**Caged soccer drone, 200 mm league class**

**Who and why**
- Clubs and schools play indoor soccer with small flying balls that ram each other, the walls and the goal.
- The buyer is a sports distributor that reorders each season, reopens the price each year and expects cheap repairs.

**Product**
- A radio-controlled quadcopter inside a ball cage. The transmitter is a separate product.
- 30,000 a year.

**Size and mass**
- League gauge: 198 x 198 x 176 mm, each within 5 mm.
- Rated mass 160 g ready to fly; never over 180 g.

**Flight**
- 7.4 V supply, 40 W in hover.
- 0.16 h of hover on one charge.
- Peak thrust at least twice the weight.

**Use**
- Survives a 1.5 m fall onto a hard floor on any side, without cracking.
- Rotors never touch a wall, the floor or another ball.
- Dry use, 0 to 45 °C.
- A light seen from above and from the sides, and another that marks the rear.
- The battery is changed at the pitch side with one small screwdriver.
- The battery charges off the craft through USB-C at 5 V, within 2.5 hours.

**Cost**
- Works cost of 35 euros with battery. Tooling is paid back over two seasons.

**The maker**
- A toy maker with its own plastics shop and electronics line.
- Every moving core in a mould must earn its place, above all in the big tools.
- Final assembly is by hand with screwdrivers; there is no soldering on that line.

## Design

## What the game asks of a 160 g ball

I take 164 g as the working mass. Each rotor then holds 0.164 x 9.81 / 4 = 0.40 N in hover. A 1.5 m fall arrives at 5.4 m/s with 0.164 x 9.81 x 1.5 = 2.4 J. Peak thrust on an arm is only about 0.9 N, so falls size the structure.

There are two bad falls. On the bottom ring, the cage gives before the body feels it. On the end of a strut, the cage gives almost nothing.

## Fitting four rotors in the ball

The ribs' inner face is about 97.4 mm from the axis at rotor height. I want some 9 mm between it and the blade tips, because the cage flexes. At equal thrust, ideal hover power varies as 1/diameter.

| Option | Result |
|---|---|
| 76 mm propellers | Axes at 97.4 - 9 - 38 = 50.4 mm radius, so 71.3 mm apart: the discs overlap |
| 51 mm propellers | 40 x 67/51 = 53 W; 7.0 Wh lasts 8.0 minutes: too short |
| Cage turning freely on two gimbal rings, 12 mm of radius lost | 58 mm propellers, 46 W, 9.1 minutes from a full discharge: too short, before the rings' mass |
| **Fixed cage, 67 mm propellers** | Axes at 54.9 mm radius, 77.6 mm apart, 10.5 mm between discs |

The 60 g battery hangs below the body. Above it, the pack would hide the light.

## A football that opens in two

The cage is a football of pentagons and hexagons with a five-fold axis upright. A ring at each pole has a 95.8 mm opening, and the lower ring is the foot.

A flat seam at the equator would cut ten slanting ribs and leave small butt joints. I run the seam in a zigzag along the ribs instead, between z = 13.8 and -14.8 mm from the ball's centre. Its level stretches carry ten pads.

- **Five low pads** clamp the struts. One screw each goes in from below.
- **Five high pads** close without screws, which saves labour. A 14 x 1.2 mm tongue takes side loads, and two hooks hold the pad down. A hook only 2.05 mm tall that bent by 0.5 mm would strain 1.5 x 0.9 x 0.5 / 2.05² = 16 %. So each stands on an 8 mm bar that twists.

The price aim settles the details. Ordinary catches would need slides at five places in a 200 mm tool. Slits above the catches and windows in front of the hooks let the mould's own blades form them, so both halves draw straight. The blades that form the pads in the hexagon windows shut nearly upright and will wear, so they are replaceable inserts.

Polypropylene beats polycarbonate on price and mass: the halves' estimated 37 g would become 37 x 1.20/0.90 = 49 g.

## Five struts, four arms

The cage offers five low pads at 72°, but the rotors sit at 90°. Arms run out to the cage would miss the pads, so separate struts carry the cage. Three start at the body. The rear two start at the motor pods, which lie only 9° away. A hoop of 110 mm diameter ties struts and pods together.

Each strut ends in a T, 2.2 mm thick, with a 3.6 x 5.0 mm radial slot over a 3.4 mm boss. Five slots centre the frame and leave 0.8 mm each way for shrinkage and for nylon's swelling.

The frame is unfilled impact nylon. Glass-filled nylon is stiffer, but I estimate that it cracks in a strut-end hit from about 2.2 m/s, a fall of 0.25 m. The unfilled grade bends.

## Driving each rotor

All four axes are alike: a bought 1503 brushless motor, 4,500 rpm/V, with no gears.

| | Needed | Available |
|---|---|---|
| Torque, hover | 4.2 mN m (estimate) | 60 / (2π x 4,500) = 2.1 mN m per ampere, so 2 A of 5 A |
| Torque, peak | about twice hover | 5 x 2.12 = 10.6, about 10 after losses |
| Shaft power, hover | 4.2 mN m x 1,728 rad/s = 7.3 W | 29 W for four; the rest of 40 W goes into losses and electronics |

Two small ball bearings, with centres 5.2 mm apart, carry the shaft. A clip under the lower one takes the thrust.

The propeller's hub is a drum over the motor's bell. Its boss presses on the knurled shaft, and two beads snap under the bell's edge. This needs no screw, and a 67 mm propeller passes through the top ring.

## Battery, boards and wires

Two 950 mAh cells hold 7.4 x 0.95 = 7.0 Wh and can give 25 x 0.95 = 24 A. The pack carries its own charge board, so the craft needs no port. It rises through the bottom ring, slides forward on two rails onto a blade plug, and is locked by one screw.

The flight board stands on four silicone grommets. Three leads run inside each arm to a keyed plug. Two thicker leads join the battery plug to the board, also by a keyed plug. Nothing is soldered in final assembly. Slots in the floor and under the arms let air through.

## Materials and processes

At 30,000 a year, moulding suits every plastic piece.

| Piece | Material | Process and what it asks |
|---|---|---|
| Cage halves | PP, impact copolymer | Moulded along z, no slides |
| Frame | PA6, unfilled impact grade | Moulded, parted at the deck; one small slide for the rear lens; rounded inner corners |
| Battery holder | PA6 | Moulded; tunnel open above so the rails draw |
| Cover, button, dome cap | ABS | Moulded; cap gated from behind |
| Dome, rear lens | PC, diffusing and clear | Moulded; two slides for the dome's tabs |
| Propellers, two of each hand | PP | Moulded, gated in the hub's middle |
| Battery case, lid | Flame-retardant PC-ABS | Moulded; slides in the lid |
| Flight and charge boards | FR4 | Etched, placed, reflowed |
| Foam pads | Foam | Die cut |

Motors, cells, connectors, grommets, insert, screws and warning label are bought.

## Assembly and service

1. Screw the motors into the frame. Add foam, lens and flight board, and plug in the motors.
2. Lay on the cover with its dome.
3. Turn the craft over. Add power plug, battery plug, button and holder; four screws clamp holder, frame and cover.
4. Press on the propellers.
5. Set the frame in the lower cage, snap on the upper and drive five screws.
6. Slide in the pack, built separately, and lock it.

A broken cage half is replaced by undoing five screws and ten hooks.

## Check against the brief

| Target | Verdict |
|---|---|
| 198 x 198 x 176 mm, within 5 mm | Met: about 200 x 198 x 172 mm |
| 160 g rated, 180 g at most | Rating missed by 4 g: 164 g, estimated. Ceiling to be checked by weighing the first craft. The cage needs its mass for falls and the pack for hover: may the rating rise to the finished mass, under the same ceiling? |
| 7.4 V; 40 W in hover | Voltage met; power to be tested |
| 0.16 h of hover | To be tested: takes 6.4 of 7.0 Wh, 91 % |
| Thrust twice the weight | To be tested: 2.3 times, estimated |
| 1.5 m fall, any side | To be tested, first on a low pad, dry and at 0 °C |
| Rotors touch nothing outside | Walls and floor: met at rest, 9 mm inside the ribs. Another ball can sink about 9 mm into a window, which leaves only a few millimetres: to be tested, as is any hit. First the ribs' give in a hit has to be worked out; if it uses up that gap, the windows must get smaller |
| Dry, 0 to 45 °C | Missed in still air at 45 °C, by estimate; the rest to be tested |
| Two lights | Provided; visibility to be tested |
| One-screwdriver battery change | Met: one screw |
| USB-C charge in 2.5 hours | To be tested: about two hours, estimated |
| 35 euros; tooling paid back over two seasons | Neither is shown: works cost and the tools' share in 60,000 craft have to be worked out before release. Slide-free cage tools serve both; PP and snapped joints serve the works cost |

These weak spots stay open, and the model doesn't have the remedy for the heat yet:

- A hit on a strut's end strains the frame past yield and may leave it bent. The strain has to be worked out against what dry nylon bears at 0 °C before it breaks; if it comes near, the struts must change at the hoop.
- In still air at 45 °C, the regulator and the dome's LEDs may run about 12 °C over their limits, by my estimate. They rely on the rotors' wash. So the flight board dims the LEDs while the rotors stand, and the regulator needs more copper. How far to dim and how much copper to add have to be worked out before release.
- Hard play shortens a flight to about 6.5 minutes. I have to ask the buyer whether that is enough.
- The blades pass only about 1.1 mm above the arms' lids, and the rear ones within 2 mm of two cage pads. How far a hit closes these gaps is still to be calculated; if the blades touch, they must sit higher.
- The cage's windows don't keep a finger out, and a blade can cut it. A mesh would cost too much: 10 g of it would raise the hover's 6.4 Wh to 6.4 x (174/164)^1.5 = 7.0 Wh, all that the cells hold. Instead, the rotors start only when armed from the transmitter and cut out when a blade is blocked. A yellow label on the battery's underside, 20 x 26 mm, and the manual warn to keep hands out until the ball is disarmed. None of this prevents the first cut: how fast the cut-out must act needs working out, and the buyer must say whether schools can take such a ball.

design.py (build123d, millimetres) builds the pieces and their assembly, and ends with product, the parts list, where each made piece names the folder of its shop programs. Its other words: bodies: what moves as one, the first standing still; joins: how the copies of a body hold; joints: a tree, each at 0 in the pose drawn; stops: copies that meet at the end of a range; followers: pushed along until they touch; cables: drawn only; order: each copy with the way it comes from, and how far; show: about six seconds of the product at work; yearly: how many are made in a year; spec: the ratings, loads, sizes and flows of such a product; turn: leaves its place by turning; drives: what moves each axis; balances: it walks, flies, swims or balances. Part 1 of 2:

FILE: design.py
"""Caged soccer quadcopter, 198 mm: four direct-drive rotors inside a two-piece ball cage."""

import functools
import math

from build123d import *


# Heights are measured from the ball's centre. The battery's charging end is the rear, toward -y.
DRAFT = 1
SHUT_OFF = 3  # lean of the faces on which a mould's halves shut
WALL = 1.1
INSIDE_R = 0.6  # in the frame's corners
GATE_ROOM = 0.6  # for what a gate leaves standing

# Cage: a football of pentagons and hexagons, with an open ring at each pole
BALL_R = 100
RIB_T = 2
RIM_Z = 86.2
RING_R = 47.9
RING_T = 1.5
BELT_Z = 13  # from here to the seam the inside is a cone, so that the core draws
BELT_DRAFT = 0.6
SECTORS = 5
SECTOR = 360 / SECTORS
KNEE_SKEW = 16  # the parting leaves a rib at this angle to the ball
SILL_RISE = 1.5  # draft of a window's level walls, over the ball's radius
# Half of each window, corner by corner from the pole: (azimuth from its middle, height toward its pole, corner radius)
UPPER_WINDOWS = {
    "pentagon": [(0, 70.9, 4), (21, 48.8, 6), (14, 16.7, 6)],
    "hexagon": [(12.3, 47.6, 8), (19.3, 15.8, 8), (11.5, -12.5, 6)],
    "crown": [(34.2, 78.8, 3), (34, 73, 4), (13.4, 51.4, 6)],
    "knees": [(20.5, 47.2), (19, 16.3)],  # widest points of pentagon and hexagon, where the mould parts
}
LOWER_WINDOWS = {
    "pentagon": [(0, 70.8, 4), (21.6, 47.5, 6), (11.2, 17.1, 7)],
    "hexagon": [(12.5, 44.8, 9), (22.8, 15.5, 9), (14.3, -12.4, 7)],
    "crown": [(34.2, 78.8, 3), (34, 73, 4), (11.8, 48.6, 6)],
    "knees": [(20.8, 46.4), (22.1, 15.4)],
}
HIGH_SEAM_Z, LOW_SEAM_Z = 13.8, -14.8  # the halves meet along the middle of the zigzag ribs
HIGH_SEAM_AZ, LOW_SEAM_AZ = 15.6, 12.2
PAD_IN, PAD_OUT = 88.2, 97.7
PAD_CLEAR = 0.3  # a pad ends outside the rib above it, so that the cavity reaches it
PAD_W, PAD_FLARE, PAD_CORNER = 20.8, 8, 2.5
PAD_PROUD = 0.15
SLOT_W, SLOT_PITCH, SLOT_H, SLOT_END = 8, 9.2, 2.2, 93
LEDGE_L, LEDGE_H = 0.8, 1.2  # catch at the back of each slot
SLIT_L, SLIT_W = 1.1, 3.8  # lets the cavity form the catch
HOOK_T, HOOK_W, HOOK_BITE, HOOK_PLAY = 0.9, 3, 0.5, 0.1
HOOK_FACE = SLOT_END - HOOK_PLAY
SPRING_L, SPRING_GAP = 8, 1  # each hook stands on a bar between two windows, which twists to let it in
KEY_R, KEY_L, KEY_T, KEY_H, KEY_PLAY = 96, 14, 1.2, 1.8, 0.1  # tongue and groove at each high pad, which take a hit off the hooks
SNAP_PLAY = 0.15  # under every barb, so that it still drops in at the moulding's limits
PAD_HOLE_R = 92.2
PAD_BOSS_D = 3.4

# Screws into plastic
SCREW_D, PILOT_D, CLEAR_D = 1.6, 1.3, 1.9
SCREW_HEAD_D, SCREW_HEAD_H = 3, 1.3
WAFER_D, WAFER_H = 3.4, 0.5
WASHER_HEAD_D, WASHER_HEAD_H = 4.5, 1

# Frame
DECK_Z = -13.6  # top of struts, hoop and tub
COVER_Z = -11.9
BELLY_Z = -21.4
FLOOR_Z = BELLY_Z + WALL
BODY_W, BODY_CORNER = 44, 2
ROTOR_R = 54.9
ROTOR_AZ = [45, 135, 225, 315]
ARM_W, ARM_END = 6.4, 47.9
POD_D, POD_BORE, POD_TOP_Z, POD_BOTTOM_Z = 17, 14.8, -13, -18.4
MOTOR_Z, POD_FLOOR = -15.6, 1
POD_RECESS_D = 13.8  # hides the motor screws
LEAD_GAP = 3.6
CHANNEL_END = ROTOR_R - 9.2
LID_END = ROTOR_R - 10.6  # the cover ends short of the propellers' drums
HOOP_R, HOOP_T = 55, 1.6
STRUT_AZ = 90
HEAD_SLOT_W, HEAD_FLOAT = PAD_BOSS_D + 0.2, 0.8  # five radial slots centre the frame on the cage's bosses, however the two shrink and the nylon swells
STRUT_ROWS = [(20, 4.3, 4.8, 1.9), (HOOP_R, 5.7, 4.8, 2.1), (PAD_IN - HEAD_FLOAT, 7.2, 3, 5.2)]  # (radius, width, depth, width of the channel)
STRUT_WEB = 1.2  # over the channel, which is open below and leaves the thickest legs at the hoop, where a fall bends the strut most
STRUT_BLEND = 2.2  # into the body and into the T
HEAD_W, HEAD_END, HEAD_T, HEAD_PLAY = 16, 95.6, 2.2, 0.3  # the strut's T between the pads
HEAD_SLOT_L = PAD_BOSS_D + 2 * HEAD_FLOAT
COVER_SCREWS = [(x, y) for x in (-18.6, 18.6) for y in (-7.5, 7.5)]
COLUMN_D, COLUMN_Z = 3.8, -17.6
SPIGOT_D, SPIGOT_H = 3.5, 0.8
POST_D, POST_RIB, SLEEVE_D = 4.4, 0.8, 3.2
LIP_L, LIP_T, LIP_H = 9, 1, 1.2
VENT_L, VENT_W, VENT_X, VENT_Y = 7, 1.6, 16.5, 14.6  # cooling slots in the tub's floor and under the holder's cheeks
VENTS = [(-VENT_X, VENT_Y), (-VENT_X, -VENT_Y), (VENT_X, -VENT_Y)]  # the button takes the fourth corner
ARM_VENT_L, ARM_VENT_R = 10, 37  # and under each arm, where the rotor's wash draws air through

# Flight board and what stands on it
BOARD_W, BOARD_T, BOARD_Z = 40.4, 1.2, -17.4
BOARD_TOP_Z = BOARD_Z + BOARD_T
BOARD_HOLE_R = 18  # the usual 25.5 mm square pattern, set diagonally
BOARD_NOTCH_D = 4.8
GROMMET_D, GROMMET_WAIST, GROMMET_LIP, GROMMET_THROAT, GROMMET_SQUEEZE = 5.2, 4, 0.9, 3.2, 0.2
SLEEVE_TOP_Z = BOARD_TOP_Z + GROMMET_LIP - GROMMET_SQUEEZE
SOCKET_R, SOCKET_L, SOCKET_W, SOCKET_H, SOCKET_WALL = 21, 5, 7.6, 2, 0.6
SOCKET_PITCH = 2
SWITCH_AT, LAMP_AT, BARO_AT = (17.6, 14), (-15.4, -18.7), (11.6, 0)
SWITCH_L, SWITCH_W, SWITCH_H, SWITCH_KNOB_D, SWITCH_KNOB_H, SWITCH_TRAVEL = 4.2, 3.2, 1.9, 2, 0.6, 0.25
INLET_AT, INLET_L, INLET_W, INLET_H, INLET_PITCH = (-13.1, 0), 4.2, 7.6, 4, 3.5  # socket for the battery's leads, which hangs through the floor
INLET_PLUG_H, INLET_PLAY = 7, 0.5
AERIAL_AT = (0, -13)
FOAM_W, FOAM_T = 6, 2.8  # squeezed by a third under the barometer

# Dome and its cap
DOME_R, DOME_Z = 17.6, -12.1
DOME_HOLE_R, NOTCH_R = 15.4, 16.7
TAB_T, TAB_W, TAB_BITE, TAB_NOSE = 1, 8, 0.6, 1.3  # two tabs, so that the shell gives by going oval
CAP_R, CAP_T = 11.5, 1.1
CAP_PEG_D, CAP_PEG_X, CAP_PEG_L = 1.8, 6, 3.8  # locate the cap while its cement sets; one takes its gate, in the free room of the dome
GROOVE_W, GROOVE_DEPTH = 0.35, 0.15
PANEL_RADII, PANEL_AZ = (4.9, 6.2, 9, 10.2), 25  # the cap's football relief

# Battery holder, button, battery plug and rear lens
HOLDER_Z = -29.3
HOLDER_W = 43.7
PLAY = 0.2
RAIL_W, RAIL_T = 1.3, 1.2
RAMP_L, RAIL_RAMP, GROOVE_RAMP = 3, 0.6, 1  # lift a pack that is offered too low
TONGUE_W, TONGUE_END, BRIDGE_L = 7, -27, 3
INSERT_D, INSERT_L = 2.6, 2.5  # heat-set insert M1.6, drawn at its core; its knurl, 3 across, is left off
INSERT_HOLE_D = 2.52  # so the knurl displaces a quarter of a millimetre of nylon all round
WELL_D = 3.6
BUTTON_D, BUTTON_FLANGE_D, BUTTON_STEM, BUTTON_RIB = 4.4, 5.6, 3, 1  # under the right cheek
BUTTON_FLAT = 2.3  # on the flange: the gate's stub stays inside its circle, however the button turns
BUTTON_PROUD, BUTTON_GAP, BUTTON_STOP = 1.5, 0.4, 1.2  # idle stroke before the switch, and the stroke to the shoulder
LENS_W, LENS_H, LENS_TOP_Z, LENS_EAR, LENS_PLAY = 3.2, 1.2, -18.7, 0.8, 0.1  # in the tub's rear wall
PLUG_Y, PLUG_W, PLUG_L, PLUG_H = 15.4, 14, 4, 6.6  # floats in its pocket
PLUG_PEGS, PLUG_PEG_D, PLUG_PEG_L = [(-4.5, 0), (4.5, 0)], 2.2, 1.2  # stand it on the frame until the holder is on
FEED_D, FEED_X, FEED_Y, FEED_Z = 1.6, -14.5, 16.5, (-22.4, -24.1)  # its two leads, one over the other in the left cheek
BLADE_W, BLADE_T, BLADE_L, BLADE_X = 2.8, 0.5, 6, 3

# Battery pack
PACK_W, PACK_L, PACK_CORNER = 28.4, 67.2, 2
PACK_FOOT_W, PACK_FOOT_L = 26, 66.4
PACK_TOP_Z, PACK_BOTTOM_Z = -29.5, -49.5
PACK_WALL = 1.1
PACK_SEAM_Z = -30.7
PACK_PINS = [(x, y) for x in (-12.5, 12.5) for y in (-31.7, 31.7)]
PACK_PIN_D = 1.6
SLIDE_W, SLIDE_TOP_Z, SLIDE_FRONT = 22.8, -25, 12
SLIDE_REAR = -33
SLIDE_ROOM_W, SLIDE_ROOF = 17.8, 0.9
HOOD_W, HOOD_TOP_Z, HOOD_KNEE, HOOD_TOE = 11.4, -21, -27.4, -31.8
HOOD_BACK = -HOLDER_W / 2 - 0.25
LOCK_Y, COLLAR_D, COLLAR_H = -24.4, 3.6, 1.2
USB_W, USB_H = 9.3, 3.4  # opening for a USB Type-C receptacle
USB_SHELL_H, USB_MOUTH = 3.16, SLIDE_REAR - 0.2
CHARGER_W, CHARGER_T, CHARGER_TOP_Z = 17.4, 0.8, -29.2
CHARGER_REAR, CHARGER_FRONT = SLIDE_REAR + 1.2, SLIDE_FRONT - 1.2
CHARGER_SCREWS, CHARGER_POST_D = [(6.2, -20.6), (-6.2, -0.5)], 3.4
CHARGE_LAMP_AT, CHARGE_LAMP_D = (7.2, -24), 1.2
RECEPTACLE_W, RECEPTACLE_L, RECEPTACLE_H = 11.6, 7, 3
CELL_W, CELL_L, CELL_T, CELL_Y = 23, 57, 8, 1.5  # size 802360 with its seal; the stack has 9 % of its height to swell
CELL_SEAL, CELL_TAB, CELL_TAB_X = 3, 2, 4.5
TAPE_W, TAPE_L, TAPE_T = 16, 44, 0.25
CUSHION_W, CUSHION_L, CUSHION_T, CUSHION_Y = 16.4, 24, 3, -10.6  # covers the screws and presses the thermistor on the cell
CELL_Z = PACK_BOTTOM_Z + PACK_WALL + TAPE_T
CELL_PADS = {"plus": (7, -29.6), "minus": (-7, -29.6), "middle": (-7, -25.8)}
PROBE_AT, PROBE_W, PROBE_L, PROBE_T = (-2, -5), 3.6, 8, 0.5  # the cells' thermistor
PROBE_PADS = [(-4.5, 2.4), (-3.1, 2.4)]
LABEL_W, LABEL_L, LABEL_T, LABEL_Y = 20, 26, 0.15, -18  # warning under the case, whose middle stays free for its gate

# Motor, size 1503, from its mounting face: M2 on a 9 mm circle, shaft 1.5
BASE_D, BASE_T, BASE_PCD, MOTOR_SCREW_D = 13, 2, 9, 2
TUBE_D, TUBE_TOP, TUBE_FOOT = 5.2, 6.4, 0.8
STATOR_D, STACK_Z, STACK_H, TEETH, COIL_END = 15, 4, 3, 12, 0.5
BELL_D, BELL_Z, BELL_TOP, BELL_WALL, BELL_ROOF = 18, 3.9, 8.2, 0.45, 0.5
DISH_D, DISH_Z = 3.8, 7.2  # the middle of the bell's roof is sunk round the shaft
AIR_GAP = 0.15
SHAFT_D, SHAFT_TOP = 1.5, 9.8  # its free end has a straight knurl, which isn't drawn
BEARING_D, BEARING_H = 4, 2  # 681X-ZZ

# Propeller, from the motor's mounting face
DRUM_D, DRUM_Z, DRUM_TOP = 19.8, 3.2, 10.6
DRUM_ROOF_Z, DRUM_PLAY = 9.5, 0.05
BOSS_D, BOSS_TIGHT = 3.2, 0.04  # pressed on the knurled shaft at any angle, it centres and drives the propeller
SEAT_RIB, SEAT_R = 1, 7.5  # a rib under each blade seats on the bell's rim
BEAD_W, BEAD_BITE, BEAD_Z = 4, 0.2, 3.6  # two beads snap under the bell's edge and keep the propeller on its seat
SPOKE_W, EYE_R, EYE_CORNER = (2.4, 4), 6.8, 0.7  # the spokes along x and along y
BLADES = 4
BLADE_EDGE = 0.5
# (radius, trailing edge y, z, leading edge y, z, camber, thickness)
BLADE_ROWS = [(6.5, -4.7, 5, 5.4, 9.9, 0.7, 1.2), (11.5, -4.6, 5.1, 7.2, 10, 0.9, 1.1), (16, -4.6, 5.2, 7.4, 9.7, 0.8, 1.05), (23, -4.5, 5.3, 5.9, 8.4, 0.6, 0.95), (33.3, -4.3, 5.5, 2.4, 6.4, 0.25, 0.8)]

FROM_BASE = (Align.CENTER, Align.CENTER, Align.MIN)
FROM_TOP = (Align.CENTER, Align.CENTER, Align.MAX)
FROM_LEFT = (Align.MIN, Align.CENTER)


def tan(degrees):
    return math.tan(math.radians(degrees))


def polar(radius, azimuth, z=0):
    return Vector(radius * math.cos(math.radians(azimuth)), radius * math.sin(math.radians(azimuth)), z)


def ball_radius(z, radius=BALL_R):
    return math.sqrt(radius**2 - z**2)


def on_ball(azimuth, z):
    return polar(ball_radius(z), azimuth, z)


def level(z):
    return Plane.XY.offset(z)


# ---------------------------------------------------------------- cage


def window(corners, first_eye, side_eyes, last_eye):
    """A window with flat walls and round corners, centred on +x. Each wall's plane passes through two corners and its eye."""
    points = [on_ball(az, z) for az, z, _ in corners] + [on_ball(-az, z) for az, z, _ in corners[::-1] if az]
    radii = [r for *_, r in corners] + [r for az, _, r in corners[::-1] if az]
    eyes = [Vector(eye) for eye in (first_eye, *side_eyes, last_eye, *side_eyes[::-1])]
    walls = [(points[k - 1] - eyes[k]).cross(point - eyes[k]) for k, point in enumerate(points)]
    rays = [wall.cross(following) for wall, following in zip(walls, walls[1:] + walls[:1])]
    axis = sum(points, Vector()).normalized()
    with BuildPart() as plug:
        for depth in (min(p.dot(axis) for p in points) - RIB_T - 0.8, BALL_R + 0.5):
            plane = Plane(axis * depth, x_dir=(0, 1, 0), z_dir=axis)
            outline = [plane.to_local_coords(p + ray * ((depth - p.dot(axis)) / ray.dot(axis))) for p, ray in zip(points, rays)]
            outline = [Vector(p.X, p.Y) for p in outline]
            with BuildSketch(plane) as section:
                Polygon(*outline, align=None)
                for corner, radius in zip(outline, radii):
                    fillet(section.vertices().sort_by_distance(corner)[0], radius)
        loft(ruled=True)
    return plug.part


def hexagon_window(corners):
    centre = (0, 0, 0)
    return window(corners, (0, 0, corners[0][1] - SILL_RISE), [centre, centre], (0, 0, corners[-1][1] + SILL_RISE))


def cage_inside(bottom):
    """The room inside a cage half, from the ring's underside down to bottom."""
    inner = BALL_R - RIB_T
    ceiling = RIM_Z - RING_T
    belt = ball_radius(BELT_Z, inner)
    with BuildPart() as room:
        with BuildSketch(Plane.XZ):
            with BuildLine():
                Polyline((ball_radius(ceiling, inner), ceiling), (0, ceiling), (0, bottom), (belt + (BELT_Z - bottom) * tan(BELT_DRAFT), bottom), (belt, BELT_Z))
                RadiusArc((belt, BELT_Z), (ball_radius(ceiling, inner), ceiling), -inner)
            make_face()
        revolve(axis=Axis.Z)
    return room.part


def beyond_seam(seam):
    """All that lies on the other half's side of the zigzag seam."""
    (top_az, top), (foot_az, foot) = seam
    flank = on_ball(top_az, top).cross(on_ball(SECTOR / 2 - foot_az, foot))
    with BuildPart() as tooth:
        for x in (0.6 * BALL_R, 1.6 * BALL_R):
            side = [(-(flank.X * x + flank.Z * z) / flank.Y, z) for z in (foot - 1, top)]
            with BuildSketch(Plane.YZ.offset(x)):
                Polygon(*side, *[(-y, z) for y, z in side[::-1]], align=None)
        loft(ruled=True)
    with BuildPart() as beyond:
        with Locations((0, 0, foot)):
            Cylinder(2 * BALL_R, BALL_R, align=FROM_TOP)
        with PolarLocations(0, SECTORS):
            add(tooth.part)
    return beyond.part


def pad_inner(windows):
    """How far from the axis the pads of the pentagons and the hexagons begin."""
    return PAD_IN, max(PAD_IN, round(ball_radius(windows["hexagon"][0][1]) + PAD_CLEAR, 1))


def sill_plane(sill, lift):
    corner = on_ball(*sill[:2])
    return Plane(corner + (0, 0, lift), z_dir=(SILL_RISE, 0, corner.X))


def pad(seam_z, sill, inner):
    """A pad on +x, from the seam up to the sill of its window."""
    flare = (BALL_R - inner) * tan(PAD_FLARE)
    with BuildPart() as block:
        with BuildSketch(level(seam_z)) as plan:
            Polygon((inner, -PAD_W / 2), (BALL_R, -PAD_W / 2 - flare), (BALL_R, PAD_W / 2 + flare), (inner, PAD_W / 2), align=None)
            fillet(plan.vertices().group_by(Axis.X)[0], PAD_CORNER)
            Circle(PAD_OUT, mode=Mode.INTERSECT)
        extrude(amount=sill[1] - seam_z + 1, taper=-DRAFT)
        split(bisect_by=sill_plane(sill, PAD_PROUD), keep=Keep.BOTTOM)
    return block.part


def knee_plane(knee):
    """The mould's parting across one side of a window on +x: the core lies inboard of it, the cavity outboard."""
    azimuth, z = knee
    return Plane(polar(ball_radius(z, BALL_R - RIB_T / 2), azimuth, z), z_dir=polar(1, azimuth - KNEE_SKEW, tan(SHUT_OFF)))


def knee_reliefs(knee):
    """Four slivers off the ribs at a window's widest points, so that nothing overhangs the core below or the cavity above."""
    parting = knee_plane(knee)
    reliefs = []
    for reach, keep in ((-22, Keep.BOTTOM), (16, Keep.TOP)):
        with BuildPart() as sliver:
            with BuildSketch(Plane(parting.origin, x_dir=polar(1, knee[0]), z_dir=(0, 0, 1))):
                Rectangle(10, 9, align=(Align.CENTER, Align.MAX))
            extrude(amount=reach, taper=-DRAFT)
            split(bisect_by=parting, keep=keep)
        reliefs += [sliver.part, sliver.part.mirror(Plane.XZ)]
    return reliefs


def cage_shell(windows, seam):
    """Ribs, ring and plain pads of one half, pole up, a pentagon on +x."""
    pentagon, hexagon, crown = windows["pentagon"], windows["hexagon"], windows["crown"]
    centre, neck_eye = (0, 0, 0), (8, 0, 0)
    low = seam[1][1] - 2
    five = window(pentagon, centre, [centre, centre], (0, 0, pentagon[-1][1] + SILL_RISE))
    six = hexagon_window(hexagon)
    top = window(crown, (on_ball(*crown[0][:2]).X + 2, 0, 0), [neck_eye, centre], (0, 0, crown[-1][1] - SILL_RISE))
    with BuildPart() as shell:
        with BuildSketch(Plane.XZ):
            with BuildLine():
                Polyline((ball_radius(RIM_Z), RIM_Z), (RING_R, RIM_Z), (RING_R, low), (ball_radius(low), low))
                RadiusArc((ball_radius(low), low), (ball_radius(RIM_Z), RIM_Z), -BALL_R)
            make_face()
        revolve(axis=Axis.Z)
        add(cage_inside(low - 1), mode=Mode.SUBTRACT)
        add(beyond_seam(seam), mode=Mode.SUBTRACT)
        with PolarLocations(0, SECTORS):
            add(five, mode=Mode.SUBTRACT)
        with PolarLocations(0, SECTORS, SECTOR / 2):
            add(six, mode=Mode.SUBTRACT)
            add(top, mode=Mode.SUBTRACT)
        for k, sill in enumerate((pentagon[-1], hexagon[-1])):
            reliefs = knee_reliefs(windows["knees"][k])
            with PolarLocations(0, SECTORS, k * SECTOR / 2):
                add(reliefs, mode=Mode.SUBTRACT)
                add(pad(seam[k][1], sill, pad_inner(windows)[k]))
    return shell.part


UPPER_SEAM = ((HIGH_SEAM_AZ, HIGH_SEAM_Z), (LOW_SEAM_AZ, LOW_SEAM_Z))
LOWER_SEAM = ((LOW_SEAM_AZ, -LOW_SEAM_Z), (HIGH_SEAM_AZ, -HIGH_SEAM_Z))
SEAT_L, SEAT_W = HEAD_END + HEAD_FLOAT - PAD_IN + 1, HEAD_W + 2 * HEAD_PLAY


def key(z, way, play=0):
    """A high pad's tongue on +x, from the seam at z; with play, its groove."""
    with BuildPart() as tongue:
        with BuildSketch(level(z)):
            with Locations((KEY_R, 0)):
                RectangleRounded(KEY_T + 2 * play, KEY_L + 4 * play, 0.45)
        extrude(amount=way * (KEY_H + 2 * play))
        chamfer(tongue.edges().group_by(Axis.Z)[-1 if way > 0 else 0], 0.35)
    return tongue.part


@functools.cache
def make_upper_cage():
    with BuildPart() as slots:
        with BuildSketch(Plane.XZ):  # the catch's underside leads the hook in
            mouth, ledge, roof = HIGH_SEAM_Z, HIGH_SEAM_Z + LEDGE_H, HIGH_SEAM_Z + SLOT_H
            Polygon((PAD_IN - 1, mouth), (SLOT_END + 0.4, mouth), (SLOT_END, ledge - 0.5), (SLOT_END, roof), (PAD_IN - 1, roof), align=None)
        extrude(amount=SLOT_W / 2, both=True)
        with Locations((SLOT_END + LEDGE_L, 0, ledge)):
            Box(SLIT_L, SLIT_W, 2 * SLOT_H, align=(Align.MAX, Align.CENTER, Align.MIN))
    groove = key(HIGH_SEAM_Z, 1, KEY_PLAY)
    with BuildPart() as cage:
        add(cage_shell(UPPER_WINDOWS, UPPER_SEAM))
        with PolarLocations(0, SECTORS):
            add(groove, mode=Mode.SUBTRACT)
            with GridLocations(0, SLOT_PITCH, 1, 2):
                add(slots.part, mode=Mode.SUBTRACT)
        with BuildSketch(level(DECK_Z)):  # seats for the struts
            with PolarLocations(PAD_IN - 1, SECTORS, SECTOR / 2):
                Rectangle(SEAT_L, SEAT_W, align=FROM_LEFT)
        extrude(amount=-HEAD_T, mode=Mode.SUBTRACT)
        with BuildSketch(level(DECK_Z)):  # screw bosses, which pin the struts
            with PolarLocations(PAD_HOLE_R, SECTORS, SECTOR / 2):
                Circle(PAD_BOSS_D / 2)
        extrude(amount=-(HEAD_T - 0.1), taper=3)
        with Locations((0, 0, DECK_Z)):
            with PolarLocations(PAD_HOLE_R, SECTORS, SECTOR / 2):
                Cylinder(PILOT_D / 2, 3 * HEAD_T, mode=Mode.SUBTRACT)
    return cage.part


@functools.cache
def make_lower_cage():
    """Built pole up, like the upper half, and turned over in the product."""
    root, catch, tip = -HIGH_SEAM_Z, -HIGH_SEAM_Z - LEDGE_H - SNAP_PLAY, -HIGH_SEAM_Z - SLOT_H + SNAP_PLAY
    face, back, barb = HOOK_FACE, HOOK_FACE - HOOK_T, SLOT_END + HOOK_BITE
    with BuildPart() as hook:
        with BuildSketch(Plane.XZ):
            Polygon((back, root), (back, tip), (face, tip), (barb, catch - 0.15), (barb, catch), (face, catch), (face, root), align=None)
        extrude(amount=HOOK_W / 2, both=True)
    with BuildPart() as windows:
        with Locations((face, 0, root), (back - SPRING_GAP, 0, root)):
            Box(SPRING_GAP, SPRING_L, SLOT_H, align=(Align.MIN, Align.CENTER, Align.MIN))
    tongue = key(root, -1)
    with BuildPart() as cage:
        add(cage_shell(LOWER_WINDOWS, LOWER_SEAM))
        with PolarLocations(0, SECTORS, SECTOR / 2):
            add(tongue)
            with GridLocations(0, SLOT_PITCH, 1, 2):
                add(windows.part, mode=Mode.SUBTRACT)
                add(hook.part)
        with BuildSketch(level(HEAD_T - DECK_Z)):  # seats for the struts
            with PolarLocations(PAD_IN - 1, SECTORS):
                Rectangle(SEAT_L, SEAT_W, align=FROM_LEFT)
        extrude(amount=-HEAD_T, mode=Mode.SUBTRACT)
        with Locations((0, 0, HEAD_T - DECK_Z)):
            with PolarLocations(PAD_HOLE_R, SECTORS):
                Cylinder(CLEAR_D / 2, 2 * HEAD_T, mode=Mode.SUBTRACT)
    return cage.part


# ---------------------------------------------------------------- body


def strut(rows):
    """A bar along +x through rows, with the T that the pads clamp, and the channel under it."""
    with BuildPart() as bar:
        for x, width, depth, _ in rows:
            with BuildSketch(Plane.YZ.offset(x)):
                with Locations((0, DECK_Z)):
                    Trapezoid(width, depth, 90 - DRAFT, rotation=180, align=(Align.CENTER, Align.MIN))
        loft(ruled=True)
        with BuildSketch(level(DECK_Z)) as plan:
            shoulder, neck = PAD_IN + 0.3, rows[-1][1] - 0.3
            with Locations((shoulder, 0)):
                Rectangle(2 * STRUT_BLEND + 1, neck)
                Rectangle(HEAD_END - shoulder, HEAD_W, align=FROM_LEFT)
            fillet([v for v in plan.vertices() if abs(v.Y) > neck], 1)
            fillet([v for v in plan.vertices() if abs(v.X - shoulder) + abs(abs(v.Y) - neck / 2) < 1e-6], STRUT_BLEND)
        extrude(amount=-HEAD_T)
        with BuildSketch(level(DECK_Z)):
            with Locations((PAD_HOLE_R, 0)):
                SlotOverall(HEAD_SLOT_L, HEAD_SLOT_W)
        extrude(amount=-HEAD_T, mode=Mode.SUBTRACT)
        chamfer(bar.faces().sort_by(Axis.Z)[-1].inner_wires()[0].edges(), 0.3)
    with BuildPart() as channel:
        for k, (x, _, depth, gap) in enumerate(rows):
            with BuildSketch(Plane.YZ.offset(x + STRUT_WEB * ((k == 0) - (k == len(rows) - 1)))) as section:
                with Locations((0, DECK_Z - STRUT_WEB)):
                    Trapezoid(gap + 2 * depth * tan(DRAFT), depth, 90 - DRAFT, align=(Align.CENTER, Align.MAX))
                fillet(section.vertices().group_by(Axis.Y)[-1], INSIDE_R)
        loft(ruled=True)
    return bar.part, channel.part


def strut_roots():
    """The blends between the tub and the three struts that reach it, seen from above."""
    _, width, *_ = STRUT_ROWS[0]
    with BuildSketch(level(DECK_Z)) as plan:
        Rectangle(BODY_W - 0.1, BODY_W - 0.1)
        with PolarLocations(0, 3, STRUT_AZ - SECTOR, 3 * SECTOR):
            Rectangle(BODY_W / 2 + 3 * STRUT_BLEND, width, align=FROM_LEFT)
        fillet([v for v in plan.vertices() if Vector(v.X, v.Y).length < BODY_W / 2 + 2 * STRUT_BLEND], STRUT_BLEND)
        Circle(BODY_W / 2 + 2.5 * STRUT_BLEND, mode=Mode.INTERSECT)
    return plan.sketch


def pod():
    """The cup that a motor is screwed into, and the room in it."""
    slope = tan(DRAFT)
    with BuildPart() as cup:
        with BuildSketch(Plane.XZ):
            Polygon((0, POD_BOTTOM_Z), (POD_D / 2 - (DECK_Z - POD_BOTTOM_Z) * slope, POD_BOTTOM_Z), (POD_D / 2, DECK_Z), (POD_D / 2 - 0.02, POD_TOP_Z), (0, POD_TOP_Z), align=None)
        revolve(axis=Axis.Z)
    with BuildPart() as room:
        with BuildSketch(level(POD_TOP_Z)):
            Circle(POD_BORE / 2)
        extrude(amount=MOTOR_Z - POD_TOP_Z, taper=DRAFT)
        fillet(room.edges().group_by(Axis.Z)[0], INSIDE_R)
        with BuildSketch(level(POD_TOP_Z)):  # way for the leads
            with Locations((-POD_D / 2, 0)):
                Rectangle(5, LEAD_GAP)
        extrude(amount=MOTOR_Z - POD_TOP_Z, taper=DRAFT)
        with BuildSketch(level(POD_BOTTOM_Z - 3)):
            Circle(POD_RECESS_D / 2)
        extrude(amount=MOTOR_Z - POD_FLOOR - POD_BOTTOM_Z + 3, taper=DRAFT)
        with Locations((0, 0, MOTOR_Z)):
            Cylinder(TUBE_D / 2 + 0.05, 3 * WALL)
            Cone(TUBE_D / 2 + 0.05, TUBE_D / 2 + 0.35, 0.3, align=FROM_TOP)
            with GridLocations(0, BASE_PCD, 1, 2):
                Cylinder(MOTOR_SCREW_D / 2 + 0.1, 3 * WALL)
    return cup.part, room.part


def tub_room():
    """The room in the tub, and the channels for the motor leads."""
    with BuildPart() as room:
        with BuildSketch(level(DECK_Z)) as plan:
            Rectangle(BODY_W - 2 * WALL, BODY_W - 2 * WALL)
            for azimuth in ROTOR_AZ[:2]:
                Rectangle(2 * CHANNEL_END, ARM_W - 2 * WALL, rotation=azimuth)
            fillet(plan.vertices(), INSIDE_R + 0.3)
        extrude(amount=FLOOR_Z - DECK_Z, taper=DRAFT)
        fillet(room.edges().group_by(Axis.Z)[0], INSIDE_R)
    return room.part


def pillar(d, top):
    """A post on the tub's floor, with a round foot."""
    with BuildPart() as post:
        with BuildSketch(Plane.XZ) as profile:
            r, foot = d / 2, d / 2 + INSIDE_R + 0.1
            Polygon((0, FLOOR_Z - WALL / 2), (foot, FLOOR_Z - WALL / 2), (foot, FLOOR_Z), (r, FLOOR_Z), (r, top), (0, top), align=None)
            fillet(profile.vertices().sort_by_distance((r, FLOOR_Z))[0], INSIDE_R)
        revolve(axis=Axis.Z)
    return post.part


@functools.cache
def make_frame():
    cup, cup_room = pod()
    column, post = pillar(COLUMN_D, COLUMN_Z), pillar(POST_D, BOARD_Z - GROMMET_LIP)
    long_strut, long_channel = strut(STRUT_ROWS)
    short_strut, short_channel = strut([(HOOP_R - 0.5, *STRUT_ROWS[1][1:]), STRUT_ROWS[2]])
    lean = (DECK_Z - POD_BOTTOM_Z) * tan(DRAFT)
    with BuildPart() as frame:
        extrude(strut_roots(), amount=POD_BOTTOM_Z - DECK_Z, taper=DRAFT)
        with PolarLocations(0, 3, STRUT_AZ - SECTOR, 3 * SECTOR):
            add(long_strut)
            add(long_channel, mode=Mode.SUBTRACT)
        with PolarLocations(0, 2, STRUT_AZ + 2 * SECTOR, 2 * SECTOR):  # the rear pair starts at the pods
            add(short_strut)
            add(short_channel, mode=Mode.SUBTRACT)
        with BuildSketch(level(DECK_Z)):  # tub
            RectangleRounded(BODY_W, BODY_W, BODY_CORNER)
        extrude(amount=BELLY_Z - DECK_Z, taper=DRAFT)
        for azimuth in ROTOR_AZ[:2]:  # arms
            with BuildSketch(level(DECK_Z)):
                Rectangle(2 * ARM_END, ARM_W, rotation=azimuth)
            extrude(amount=BELLY_Z - DECK_Z, taper=DRAFT)
        with BuildSketch(Plane.XZ):  # hoop
            inner, outer = HOOP_R - HOOP_T / 2, HOOP_R + HOOP_T / 2
            Polygon((inner + lean, POD_BOTTOM_Z), (outer - lean, POD_BOTTOM_Z), (outer, DECK_Z), (inner, DECK_Z), align=None)
        revolve(axis=Axis.Z)
        with PolarLocations(ROTOR_R, 4, ROTOR_AZ[0]):
            add(cup)
            add(cup_room, mode=Mode.SUBTRACT)
        add(tub_room(), mode=Mode.SUBTRACT)
        with Locations(*COVER_SCREWS):  # columns for the cover's screws, tied to the walls
            add(column)
        with BuildSketch(level(FLOOR_Z)):
            with Locations(*[(math.copysign(BODY_W / 2 - 1.6, x), y) for x, y in COVER_SCREWS]):
                Rectangle(1.8, COLUMN_D - 1.2)
        extrude(amount=COLUMN_Z - FLOOR_Z)
        with BuildSketch(level(BELLY_Z)):
            with Locations(*COVER_SCREWS, (0, 0)):  # spigots that locate the holder, and the sprue's pad
                Circle(SPIGOT_D / 2)
        extrude(amount=-SPIGOT_H)
        with PolarLocations(BOARD_HOLE_R, 4):  # posts for the board, tied to the walls
            add(post)
        with BuildSketch(level(FLOOR_Z)):
            with PolarLocations(BOARD_HOLE_R, 4):
                Rectangle(BODY_W / 2 - BOARD_HOLE_R - WALL / 2, POST_RIB, align=FROM_LEFT)
        extrude(amount=BOARD_Z - GROMMET_LIP - FLOOR_Z)
        with BuildSketch(level(BOARD_Z - GROMMET_LIP)):  # sleeves through the grommets, on which the screws seat
            with PolarLocations(BOARD_HOLE_R, 4):
                Circle(SLEEVE_D / 2)
        extrude(amount=SLEEVE_TOP_Z - BOARD_Z + GROMMET_LIP)
        with BuildSketch(level(DECK_Z)):  # holes in the floor
            with Locations(*COVER_SCREWS):
                Circle(CLEAR_D / 2)
            with PolarLocations(BOARD_HOLE_R, 4):
                Circle(PILOT_D / 2)
            with Locations((0, PLUG_Y)):
                with Locations(*PLUG_PEGS):
                    Circle(PLUG_PEG_D / 2 + PLAY)
            with Locations(INLET_AT):
                RectangleRounded(INLET_L + 2 * INLET_PLAY, INLET_W + 2 * INLET_PLAY, INLET_PLAY)
            with Locations(SWITCH_AT):
                Circle(BUTTON_STEM / 2 + PLAY)
            with Locations(*VENTS):
                SlotOverall(VENT_L, VENT_W, rotation=90)
            with PolarLocations(ARM_VENT_R, 4, ROTOR_AZ[0]):
                SlotOverall(ARM_VENT_L, VENT_W)
        extrude(amount=HOLDER_Z - DECK_Z, mode=Mode.SUBTRACT)
        with Locations((LAMP_AT[0], -BODY_W / 2, LENS_TOP_Z + LENS_PLAY)):  # window for the rear lens
            Box(LENS_W + 2 * LENS_PLAY, 3 * WALL, LENS_H + 2 * LENS_PLAY, align=FROM_TOP, mode=Mode.SUBTRACT)
    return frame.part


def make_cover():
    with BuildPart() as cover:
        with BuildSketch(level(DECK_Z)) as plan:
            Rectangle(BODY_W, BODY_W)
            for azimuth in ROTOR_AZ[:2]:
                Rectangle(2 * LID_END, ARM_W, rotation=azimuth)
        extrude(amount=COVER_Z - DECK_Z)
        fillet(cover.edges().group_by(Axis.Z)[-1], 0.4)
        with BuildSketch(level(DECK_Z)):  # the light's hole, notched for the dome's tabs
            Circle(NOTCH_R)
            Rectangle(BODY_W, TAB_W + 2 * PLAY, rotation=ROTOR_AZ[0], mode=Mode.INTERSECT)
            Circle(DOME_HOLE_R)
        extrude(amount=COVER_Z - DECK_Z, mode=Mode.SUBTRACT)
        chamfer([e for e in cover.edges().group_by(Axis.Z)[-1].filter_by(GeomType.CIRCLE) if abs(e.radius - NOTCH_R) < 1e-6], 0.3)
        with BuildSketch(level(DECK_Z)):  # lips that locate it in the tub and in the arms
            with GridLocations(0, BODY_W - 2 * WALL - LIP_T - PLAY, 1, 2):
                with GridLocations(2 * LIP_L, 0, 2, 1):
                    Rectangle(LIP_L, LIP_T)
            with PolarLocations(LID_END - 5, 4, ROTOR_AZ[0]):
                Rectangle(LIP_T, ARM_W - 2 * WALL - PLAY)
        extrude(amount=-LIP_H)
        chamfer(cover.edges().group_by(Axis.Z)[0], 0.3)
        with BuildSketch(level(DECK_Z)):
            with Locations(*COVER_SCREWS):
                Circle(COLUMN_D / 2)
        extrude(amount=COLUMN_Z - DECK_Z, taper=DRAFT)
        with Locations(Plane((0, 0, COLUMN_Z), z_dir=(0, 0, -1), x_dir=(1, 0, 0))):
            with Locations(*COVER_SCREWS):
                CounterSinkHole(PILOT_D / 2, PILOT_D / 2 + 0.3, COVER_Z - COLUMN_Z - 0.9, 90)
    return cover.part


CAP_EDGE_Z = DOME_Z + ball_radius(CAP_R, DOME_R)
CAP_SEAT_R = DOME_R - CAP_T
CAP_PEG_Z = DOME_Z + ball_radius(CAP_PEG_X, CAP_SEAT_R)
DOME_FLAT_Z = DOME_Z + CAP_SEAT_R - GATE_ROOM  # the dome's gate stands on this flat, clear of the cap


def make_dome():
    """Tabs on its own x; in the product they lie on a diagonal."""
    inner, under = DOME_R - WALL, CAP_SEAT_R - WALL
    rim = COVER_Z - DOME_Z
    step = CAP_R + 0.05
    flat, under_flat = ball_radius(CAP_SEAT_R - GATE_ROOM, CAP_SEAT_R), ball_radius(under - GATE_ROOM, under)

    def at(radius, r):
        return r, DOME_Z + ball_radius(r, radius)

    with BuildPart() as tab:
        with BuildSketch(Plane.XZ):
            face, barb, catch = NOTCH_R - 0.1, NOTCH_R + TAB_BITE, DECK_Z - SNAP_PLAY
            Polygon((face - TAB_T, DECK_Z - TAB_NOSE), (face - 0.1, DECK_Z - TAB_NOSE), (barb, catch - 0.2), (barb, catch), (face, catch),
                    (face, COVER_Z + 4), (face - TAB_T - 0.15, COVER_Z + 6.5), align=None)
        revolve(axis=Axis.Z)
        with BuildSketch(level(DECK_Z - TAB_NOSE)):
            with PolarLocations(NOTCH_R, 2):
                Rectangle(8, TAB_W)
        extrude(amount=10, taper=-DRAFT, mode=Mode.INTERSECT)
    with BuildPart() as dome:
        with BuildSketch(Plane.XZ):
            with BuildLine():
                RadiusArc((ball_radius(rim, DOME_R), COVER_Z), at(DOME_R, step), -DOME_R)
                Line(at(DOME_R, step), at(CAP_SEAT_R, step))
                RadiusArc(at(CAP_SEAT_R, step), at(CAP_SEAT_R, flat), -CAP_SEAT_R)
                Polyline(at(CAP_SEAT_R, flat), (0, DOME_FLAT_Z), (0, DOME_FLAT_Z - WALL), at(under, under_flat))
                RadiusArc(at(under, under_flat), at(under, step), under)
                Line(at(under, step), at(inner, step + 2))
                RadiusArc(at(inner, step + 2), (ball_radius(rim, inner), COVER_Z), inner)
                Line((ball_radius(rim, inner), COVER_Z), (ball_radius(rim, DOME_R), COVER_Z))
            make_face()
        revolve(axis=Axis.Z)
        add(tab.part)
        with Locations((0, 0, CAP_PEG_Z)):
            with PolarLocations(CAP_PEG_X, 2, -ROTOR_AZ[0]):
                Cylinder(CAP_PEG_D / 2 + 0.1, 6, mode=Mode.SUBTRACT)
    return dome.part


def make_dome_cap():
    eye, inner, middle, outer = PANEL_RADII
    with BuildSketch(level(DOME_Z)) as relief:
        Circle(CAP_R + 1)
        Circle(eye - GROOVE_W, mode=Mode.SUBTRACT)
        with BuildSketch(mode=Mode.PRIVATE) as panels:
            Polygon(polar(inner, 0), polar(middle, 0), polar(outer, PANEL_AZ), polar(outer, SECTOR - PANEL_AZ), polar(middle, SECTOR), polar(inner, SECTOR), align=None)
            offset(amount=-GROOVE_W / 2, kind=Kind.INTERSECTION)
        with BuildSketch(mode=Mode.PRIVATE) as tips:
            Polygon(polar(middle, 0), polar(outer, -PANEL_AZ), polar(CAP_R + 2, -PANEL_AZ), polar(CAP_R + 2, PANEL_AZ), polar(outer, PANEL_AZ), align=None)
            offset(amount=-GROOVE_W / 2, kind=Kind.INTERSECTION)
        with BuildSketch(mode=Mode.PRIVATE) as edges:
            Polygon(polar(outer, PANEL_AZ), polar(CAP_R + 2, PANEL_AZ), polar(CAP_R + 2, SECTOR - PANEL_AZ), polar(outer, SECTOR - PANEL_AZ), align=None)
            offset(amount=-GROOVE_W / 2, kind=Kind.INTERSECTION)
        with PolarLocations(0, SECTORS, -90):
            for patch in (panels, tips, edges):
                add(patch.sketch, mode=Mode.SUBTRACT)
    with BuildPart() as grooves:
        extrude(relief.sketch, amount=DOME_R + 1)
        with Locations((0, 0, DOME_Z)):
            Sphere(DOME_R - GROOVE_DEPTH, rotation=(90, 0, 0), mode=Mode.SUBTRACT)
    with BuildPart() as cap:
        with BuildSketch(Plane.XZ):
            with BuildLine():
                seat_z = DOME_Z + ball_radius(CAP_R, CAP_SEAT_R)
                RadiusArc((CAP_R, CAP_EDGE_Z), (0, DOME_Z + DOME_R), -DOME_R)
                Line((0, DOME_Z + DOME_R), (0, DOME_Z + CAP_SEAT_R))
                RadiusArc((0, DOME_Z + CAP_SEAT_R), (CAP_R, seat_z), CAP_SEAT_R)
                Line((CAP_R, seat_z), (CAP_R, CAP_EDGE_Z))
            make_face()
        revolve(axis=Axis.Z)
        add(grooves.part, mode=Mode.SUBTRACT)
        with BuildSketch(level(CAP_PEG_Z + 0.5)):
            with PolarLocations(CAP_PEG_X, 2):
                Circle(CAP_PEG_D / 2)
        extrude(amount=-(CAP_PEG_L + 0.5), taper=DRAFT / 1.5)
        chamfer([e for e in cap.edges().filter_by(GeomType.CIRCLE) if abs(e.center().Z - CAP_PEG_Z + CAP_PEG_L) < 1e-6], 0.3)
    return cap.part


TUNNEL_W = SLIDE_W + 2 * PLAY
TUNNEL_END = SLIDE_FRONT + 0.3
CHEEK_Z = HOLDER_Z + WALL
TONGUE_TOP_Z, TONGUE_BOTTOM_Z = HOOD_TOP_Z - SLIDE_ROOF, SLIDE_TOP_Z + PLAY
BRIDGE_END = -HOLDER_W / 2 + BRIDGE_L
RAIL_START = BRIDGE_END + (TONGUE_BOTTOM_Z - HOLDER_Z) * tan(SHUT_OFF)
WELL_Z = BELLY_Z - SPIGOT_H - 1.2
INLET_PLUG_Z = BOARD_Z - SOCKET_WALL - INLET_PLUG_H

def make_holder():
    height = BELLY_Z - HOLDER_Z
    with BuildPart() as room:
        with BuildSketch(level(BELLY_Z)):
            RectangleRounded(HOLDER_W - 2 * WALL, HOLDER_W - 2 * WALL, BODY_CORNER - WALL)
        extrude(amount=WALL - height, taper=DRAFT)
        with BuildSketch(level(CHEEK_Z)):  # the tunnel's walls, with the plug's pocket behind them
            with Locations((0, TUNNEL_END + WALL + 0.1)):
                Rectangle(TUNNEL_W + 2 * WALL + 0.4, HOLDER_W, align=(Align.CENTER, Align.MAX))
            with Locations((0, PLUG_Y)):
                Rectangle(PLUG_W + 2 * WALL + 0.6, PLUG_L + 2 * WALL + 0.4)
        extrude(amount=height, taper=DRAFT / 2, mode=Mode.SUBTRACT)
        with BuildSketch(level(CHEEK_Z)):
            with Locations(*COVER_SCREWS):
                Circle(WELL_D / 2 + WALL)
        extrude(amount=height, taper=DRAFT, mode=Mode.SUBTRACT)
    with BuildPart() as holder:
        with BuildSketch(level(BELLY_Z)):
            RectangleRounded(HOLDER_W, HOLDER_W, BODY_CORNER - 0.15)
        extrude(amount=-height, taper=DRAFT / 1.5)
        add(room.part, mode=Mode.SUBTRACT)
        rear, rail_z = BRIDGE_END, HOLDER_Z + RAIL_T
        with BuildSketch(level(rail_z)):  # tunnel, open above so that the rails draw
            with Locations((0, (rear + TUNNEL_END) / 2)):
                Rectangle(TUNNEL_W, TUNNEL_END - rear)
        extrude(amount=height, taper=-DRAFT / 1.5, mode=Mode.SUBTRACT)
        with BuildSketch(level(HOLDER_Z)):  # between the rails
            with Locations((0, TUNNEL_END)):
                Rectangle(TUNNEL_W - 2 * RAIL_W, HOLDER_W, align=(Align.CENTER, Align.MAX))
        extrude(amount=RAIL_T, mode=Mode.SUBTRACT)
        with BuildSketch(Plane.YZ):  # mouth under the bridge; the rails start behind it
            Polygon((-HOLDER_W / 2, HOLDER_Z), (RAIL_START, HOLDER_Z), (rear, TONGUE_BOTTOM_Z), (-HOLDER_W / 2, TONGUE_BOTTOM_Z), align=None)
        extrude(amount=TUNNEL_W / 2, both=True, mode=Mode.SUBTRACT)
        with BuildSketch(level(HOLDER_Z)):  # lead-in of the rails
            with GridLocations(TUNNEL_W - 2 * RAIL_W, 0, 2, 1):
                with Locations((0, RAIL_START)):
                    RegularPolygon(0.8, 4)
        extrude(amount=RAIL_T, mode=Mode.SUBTRACT)
        with BuildSketch(Plane.YZ):  # and their ramps
            Polygon((rear, rail_z - RAIL_RAMP), (rear + RAMP_L, rail_z), (rear, rail_z), align=None)
        extrude(amount=TUNNEL_W / 2, both=True, mode=Mode.SUBTRACT)
        with BuildSketch(level(CHEEK_Z)):  # pocket for the plug, and a gap for its blades
            with Locations((0, PLUG_Y)):
                Rectangle(PLUG_W + 2 * PLAY, PLUG_L + PLAY)
        extrude(amount=height, taper=-DRAFT / 1.5, mode=Mode.SUBTRACT)
        with BuildSketch(level(CHEEK_Z)):
            with Locations((0, TUNNEL_END + WALL / 2)):
                Rectangle(2 * BLADE_X + BLADE_W + 1, 3 * WALL)
        extrude(amount=height, taper=-DRAFT, mode=Mode.SUBTRACT)
        with BuildSketch(level(INLET_PLUG_Z - INLET_PLAY)):  # notches for the leads and their plug, which the sill keeps in its socket
            with Locations((-TUNNEL_W / 2 - WALL / 2, INLET_AT[1] + FEED_D / 2)):
                Rectangle(2 * WALL, INLET_W + 2 * FEED_D)
            with Locations((-PLUG_W / 2 - WALL, FEED_Y - 0.1)):
                Rectangle(2 * WALL, FEED_D + 2 * PLAY)
        extrude(amount=height, taper=-DRAFT, mode=Mode.SUBTRACT)
        with BuildSketch(level(TONGUE_BOTTOM_Z)) as tongue:  # takes the insert for the battery's screw
            with Locations((0, rear - 0.2)):
                Rectangle(TONGUE_W, rear - 0.2 - TONGUE_END, align=(Align.CENTER, Align.MAX))
            chamfer(tongue.vertices().group_by(Axis.Y)[0], 1)
        extrude(amount=TONGUE_TOP_Z - TONGUE_BOTTOM_Z)
        chamfer(holder.edges().group_by(Axis.Y)[0].filter_by(Axis.X), 0.4)
        with Locations((0, LOCK_Y, TONGUE_TOP_Z)):
            CounterSinkHole(INSERT_HOLE_D / 2, INSERT_HOLE_D / 2 + 0.3, height, 90)
        with BuildSketch(level(HOLDER_Z)):  # screw wells
            with Locations(*COVER_SCREWS):
                Circle(WELL_D / 2)
        extrude(amount=WELL_Z - HOLDER_Z, taper=DRAFT, mode=Mode.SUBTRACT)
        with Locations((0, 0, BELLY_Z)):
            with Locations(*COVER_SCREWS):
                CounterBoreHole(CLEAR_D / 2, SPIGOT_D / 2 + 0.15, SPIGOT_H, height)
        with Locations((*SWITCH_AT, CHEEK_Z)):
            CounterSinkHole(BUTTON_D / 2 + PLAY, BUTTON_D / 2 + PLAY + 0.2, WALL, 90)
        with BuildSketch(level(HOLDER_Z)):
            with Locations(*VENTS, (VENT_X, 0)):
                SlotOverall(VENT_L, VENT_W, rotation=90)
        extrude(amount=WALL, mode=Mode.SUBTRACT)
    return holder.part


KNOB_Z = BOARD_Z - SWITCH_H - SWITCH_KNOB_H


def make_button():
    with BuildPart() as button:
        with BuildSketch(Plane.XZ):
            face = HOLDER_Z - BUTTON_PROUD
            Polygon((0, face), (BUTTON_D / 2 - 0.35, face), (BUTTON_D / 2 - 0.05, face + 0.3), (BUTTON_D / 2, CHEEK_Z), (BUTTON_FLANGE_D / 2, CHEEK_Z), (BUTTON_FLANGE_D / 2, CHEEK_Z + 0.9), (0, CHEEK_Z + 0.9), align=None)
        revolve(axis=Axis.Z)
        split(bisect_by=Plane.YZ.offset(BUTTON_FLAT), keep=Keep.BOTTOM)
        shoulder = BELLY_Z - BUTTON_STOP  # under a hard press the board yields on its grommets until this meets the frame
        for turn in (45, 135):
            with BuildSketch(level(CHEEK_Z + 0.9)):
                Rectangle(BUTTON_FLANGE_D - 0.6, BUTTON_RIB + 0.15, rotation=turn)
            extrude(amount=shoulder - CHEEK_Z - 0.9, taper=DRAFT / 1.5)
            with BuildSketch(level(shoulder)):
                Rectangle(BUTTON_STEM - 0.2, BUTTON_RIB, rotation=turn)
            extrude(amount=KNOB_Z - BUTTON_GAP - shoulder, taper=DRAFT)
    return button.part


LENS_FACE_Y = (DECK_Z - LENS_TOP_Z) * tan(DRAFT) - BODY_W / 2


def make_rear_lens():
    """A light pipe under the rear LED: its slanted end mirrors the light out through the rear wall."""
    end = LAMP_AT[1] + LENS_H / 2
    with BuildPart() as lens:
        with BuildSketch(level(LENS_TOP_Z)) as plan:
            with Locations((0, LENS_FACE_Y)):
                Rectangle(LENS_W, end - LENS_FACE_Y, align=(Align.CENTER, Align.MIN))
            chamfer(plan.vertices().group_by(Axis.Y)[0], 0.3)
            with Locations((0, LENS_FACE_Y + WALL)):
                Rectangle(LENS_W + 2 * LENS_EAR, WALL, align=(Align.CENTER, Align.MIN))
        extrude(amount=-LENS_H, taper=DRAFT)
        split(bisect_by=Plane((0, end, LENS_TOP_Z - 0.2), z_dir=(0, -1, 1)))
    return lens.part


def under_blade(hand):
    """The room under a blade's camber line, down past the drum's mouth."""
    with BuildPart() as room:
        for x, y0, z0, y1, z1, camber, _ in BLADE_ROWS:
            y0, y1, foot = hand * y0, hand * y1, DRUM_Z - 1
            with BuildSketch(Plane.YZ.offset(x)):
                with BuildLine():
                    ThreePointArc((y0, z0), ((y0 + y1) / 2, (z0 + z1) / 2 + camber), (y1, z1))
                    Polyline((y1, z1), (y1 + hand * 0.2, z1), (y1 + hand * 0.7, foot), (y0 - hand * 0.7, foot), (y0 - hand * 0.2, z0), (y0, z0))
                make_face()
        loft()
    return room.part


def make_propeller(hand):
    """hand: 1 turns anticlockwise seen from above, -1 clockwise."""
    with BuildPart() as blade:
        for x, y0, z0, y1, z1, camber, thick in BLADE_ROWS:
            y0, y1, middle = hand * y0, hand * y1, Vector(hand * (y0 + y1) / 2, (z0 + z1) / 2 + camber)
            with BuildSketch(Plane.YZ.offset(x)):
                with BuildLine():
                    top = ThreePointArc((y0, z0 + BLADE_EDGE / 2), middle + (0, thick / 2), (y1, z1 + BLADE_EDGE / 2))
                    under = ThreePointArc((y1, z1 - BLADE_EDGE / 2), middle - (0, thick / 2), (y0, z0 - BLADE_EDGE / 2))
                    Line(top @ 1, under @ 0)
                    Line(under @ 1, top @ 0)
                make_face()
        loft()
    with BuildPart() as root:  # under a blade the drum's wall draws downward
        with BuildSketch(level(DRUM_Z)):
            Circle(DRUM_D / 2 + 0.03)
        extrude(amount=DRUM_TOP - DRUM_Z, taper=-DRAFT)
        add(under_blade(hand), mode=Mode.INTERSECT)
    bore = BELL_D / 2 + DRUM_PLAY
    mouth = bore + (DRUM_ROOF_Z - DRUM_Z) * tan(DRAFT / 2)
    with BuildPart() as beads:
        with BuildSketch(Plane.XZ):
            Polygon((mouth, DRUM_Z), (BELL_D / 2 - BEAD_BITE, BEAD_Z), (BELL_D / 2, BELL_Z), (mouth + 0.2, BELL_Z + 0.45), align=None)
        revolve(axis=Axis.Z)
        Box(DRUM_D, BEAD_W, 2 * DRUM_TOP, mode=Mode.INTERSECT)
    with BuildPart() as propeller:
        with BuildSketch(level(DRUM_Z)):
            Circle(DRUM_D / 2)
        extrude(amount=DRUM_TOP - DRUM_Z, taper=DRAFT)
        fillet(propeller.edges().group_by(Axis.Z)[-1], 0.4)
        with PolarLocations(0, BLADES, 45):
            add(root.part)
        with PolarLocations(0, BLADES, 45):
            add(blade.part)
        with BuildSketch(Plane.XZ):  # room for the bell, round the boss for its shaft
            pin, foot, floor = (SHAFT_D - BOSS_TIGHT) / 2, DISH_Z + 0.1, SHAFT_TOP + 0.1
            Polygon((0, DRUM_Z), (mouth, DRUM_Z), (bore, DRUM_ROOF_Z), (BOSS_D / 2, DRUM_ROOF_Z), (BOSS_D / 2 - 0.05, foot), (pin + 0.3, foot), (pin, foot + 0.3), (pin, floor), (0, floor), align=None)
        revolve(axis=Axis.Z, mode=Mode.SUBTRACT)
        add(beads.part)
        with BuildSketch(level(DRUM_ROOF_Z)):
            with PolarLocations(SEAT_R, BLADES, 45):
                Rectangle(mouth + 0.1 - SEAT_R, SEAT_RIB, align=FROM_LEFT)
        extrude(amount=BELL_TOP - DRUM_ROOF_Z)
        extrude(hub_windows(DRUM_ROOF_Z), amount=DRUM_TOP - DRUM_ROOF_Z, mode=Mode.SUBTRACT)
    return propeller.part


def hub_windows(z):
    with BuildSketch(level(z)) as windows:
        Circle(EYE_R)
        Rectangle(DRUM_D, SPOKE_W[0], mode=Mode.SUBTRACT)
        Rectangle(SPOKE_W[1], DRUM_D, mode=Mode.SUBTRACT)
        fillet(windows.vertices(), EYE_CORNER)
    return windows.sketch


def make_propeller_a():
    return make_propeller(-1)


def make_propeller_b():
    return make_propeller(1)


# ---------------------------------------------------------------- battery pack


def case_body(inset):
    """The battery case's tapered outside, or with inset the room in it."""
    with BuildPart() as block:
        with BuildSketch(level(PACK_BOTTOM_Z + inset)):
            Rectangle(PACK_FOOT_W - 1.9 * inset, PACK_FOOT_L - 2 * inset)
        with BuildSketch(level(PACK_SEAM_Z)):
            Rectangle(PACK_W - 2 * inset, PACK_L - 2 * inset)
        loft(ruled=True)
        fillet(block.edges().group_by(Axis.Z)[1], PACK_CORNER - inset)
        fillet(block.edges().group_by(Axis.Z)[0], 0.4 if inset else 0.9)
    return block.part


def make_battery_case():
    with BuildPart() as room:
        add(case_body(PACK_WALL))
        with BuildSketch(level(PACK_SEAM_Z)):  # corner posts
            with Locations(*[(x + math.copysign(0.8, x), y + math.copysign(0.8, y)) for x, y in PACK_PINS]):
                RectangleRounded(3.8, 3.8, 1)
        extrude(amount=PACK_BOTTOM_Z - PACK_SEAM_Z, taper=-0.6, mode=Mode.SUBTRACT)
    with BuildPart() as case:
        add(case_body(0))
        add(room.part, mode=Mode.SUBTRACT)
        with BuildSketch(level(PACK_SEAM_Z)):  # pins that locate the lid while its cement sets
            with Locations(*PACK_PINS):
                Circle(PACK_PIN_D / 2)
        extrude(amount=PACK_TOP_Z - PACK_SEAM_Z - 0.3)
        chamfer(case.edges().group_by(Axis.Z)[-1], 0.3)
    return case.part


USB_Z = CHARGER_TOP_Z + USB_SHELL_H / 2
GROOVE_TOP_Z = HOLDER_Z + RAIL_T + 0.1
ROOF_Z = SLIDE_TOP_Z - SLIDE_ROOF


def make_battery_lid():
    length, middle = SLIDE_FRONT - SLIDE_REAR, (SLIDE_FRONT + SLIDE_REAR) / 2
    with BuildPart() as lid:
        with BuildSketch(level(PACK_SEAM_Z)):
            RectangleRounded(PACK_W, PACK_L, PACK_CORNER)
        extrude(amount=PACK_TOP_Z - PACK_SEAM_Z)
        fillet(lid.edges().group_by(Axis.Z)[-1], 0.4)
        with BuildSketch(level(PACK_TOP_Z)) as slide:
            with Locations((0, middle)):
                Rectangle(SLIDE_W, length)
            chamfer(slide.vertices().group_by(Axis.Y)[-1], 1)
        extrude(amount=SLIDE_TOP_Z - PACK_TOP_Z, taper=DRAFT)
        with BuildSketch(Plane.YZ):  # hood over the holder's tongue
            Polygon((HOOD_TOE, SLIDE_TOP_Z), (HOOD_BACK, SLIDE_TOP_Z), (HOOD_BACK - 0.07, HOOD_TOP_Z), (HOOD_KNEE, HOOD_TOP_Z), align=None)
        extrude(amount=HOOD_W / 2, both=True)
        with Locations((0, LOCK_Y, HOOD_TOP_Z)):
            Cylinder(COLLAR_D / 2, COLLAR_H, align=FROM_BASE)
        with BuildSketch(Plane.XZ.offset(-HOOD_BACK)):
            with Locations((0, SLIDE_TOP_Z)):
                Rectangle(TONGUE_W + 2, TONGUE_TOP_Z - SLIDE_TOP_Z, align=(Align.CENTER, Align.MIN))
        extrude(amount=HOOD_BACK - TONGUE_END + PLAY, mode=Mode.SUBTRACT)
        with Locations((0, LOCK_Y, TONGUE_TOP_Z)):
            Cylinder(CLEAR_D / 2, 3, align=FROM_BASE, mode=Mode.SUBTRACT)
        for side in (-1, 1):  # grooves for the rails, with a ramp at the mouth
            with BuildSketch(Plane.YZ.offset(side * (SLIDE_W / 2 - RAIL_W))):
                Polygon((-HOLDER_W / 2, PACK_TOP_Z), (SLIDE_FRONT, PACK_TOP_Z), (SLIDE_FRONT, GROOVE_TOP_Z + GROOVE_RAMP), (SLIDE_FRONT - RAMP_L, GROOVE_TOP_Z), (-HOLDER_W / 2, GROOVE_TOP_Z), align=None)
            extrude(amount=2 * RAIL_W, dir=(side, 0, 0), mode=Mode.SUBTRACT)
        with BuildSketch(level(PACK_SEAM_Z)):  # room for the charge board
            with Locations((0, middle)):
                RectangleRounded(SLIDE_ROOM_W + 0.2, length - 2 * SLIDE_ROOF, 0.5)
        extrude(amount=ROOF_Z - PACK_SEAM_Z, taper=DRAFT, mode=Mode.SUBTRACT)
        with BuildSketch(level(CHARGER_TOP_Z)):  # posts that it is screwed to
            with Locations(*CHARGER_SCREWS):
                Circle(CHARGER_POST_D / 2)
        extrude(amount=ROOF_Z - CHARGER_TOP_Z, taper=-DRAFT)
        with Locations(Plane((0, 0, CHARGER_TOP_Z), z_dir=(0, 0, -1), x_dir=(1, 0, 0))):
            with Locations(*[(x, -y) for x, y in CHARGER_SCREWS]):
                CounterSinkHole(PILOT_D / 2, PILOT_D / 2 + 0.2, ROOF_Z - CHARGER_TOP_Z, 90)
        with BuildSketch(Plane.XZ.offset(-SLIDE_REAR)):  # USB Type-C
            with Locations((0, USB_Z)):
                SlotOverall(USB_W, USB_H)
        extrude(amount=-2 * SLIDE_ROOF, mode=Mode.SUBTRACT)
        with BuildSketch(Plane.XZ.offset(-SLIDE_FRONT)):  # way in for the plug's blades
            with Locations((0, CHARGER_TOP_Z + RECEPTACLE_H / 2)):
                with GridLocations(2 * BLADE_X, 0, 2, 1):
                    RectangleRounded(BLADE_W + 1, BLADE_T + 1, 0.4)
        extrude(amount=2 * SLIDE_ROOF, mode=Mode.SUBTRACT)
        with Locations((0, 0, SLIDE_TOP_Z)):
            with Locations(*PACK_PINS):
                Cylinder(PACK_PIN_D / 2 + 0.1, 15, mode=Mode.SUBTRACT)
            with Locations(CHARGE_LAMP_AT):
                Cylinder(CHARGE_LAMP_D / 2, 3 * SLIDE_ROOF, mode=Mode.SUBTRACT)
    return lid.part
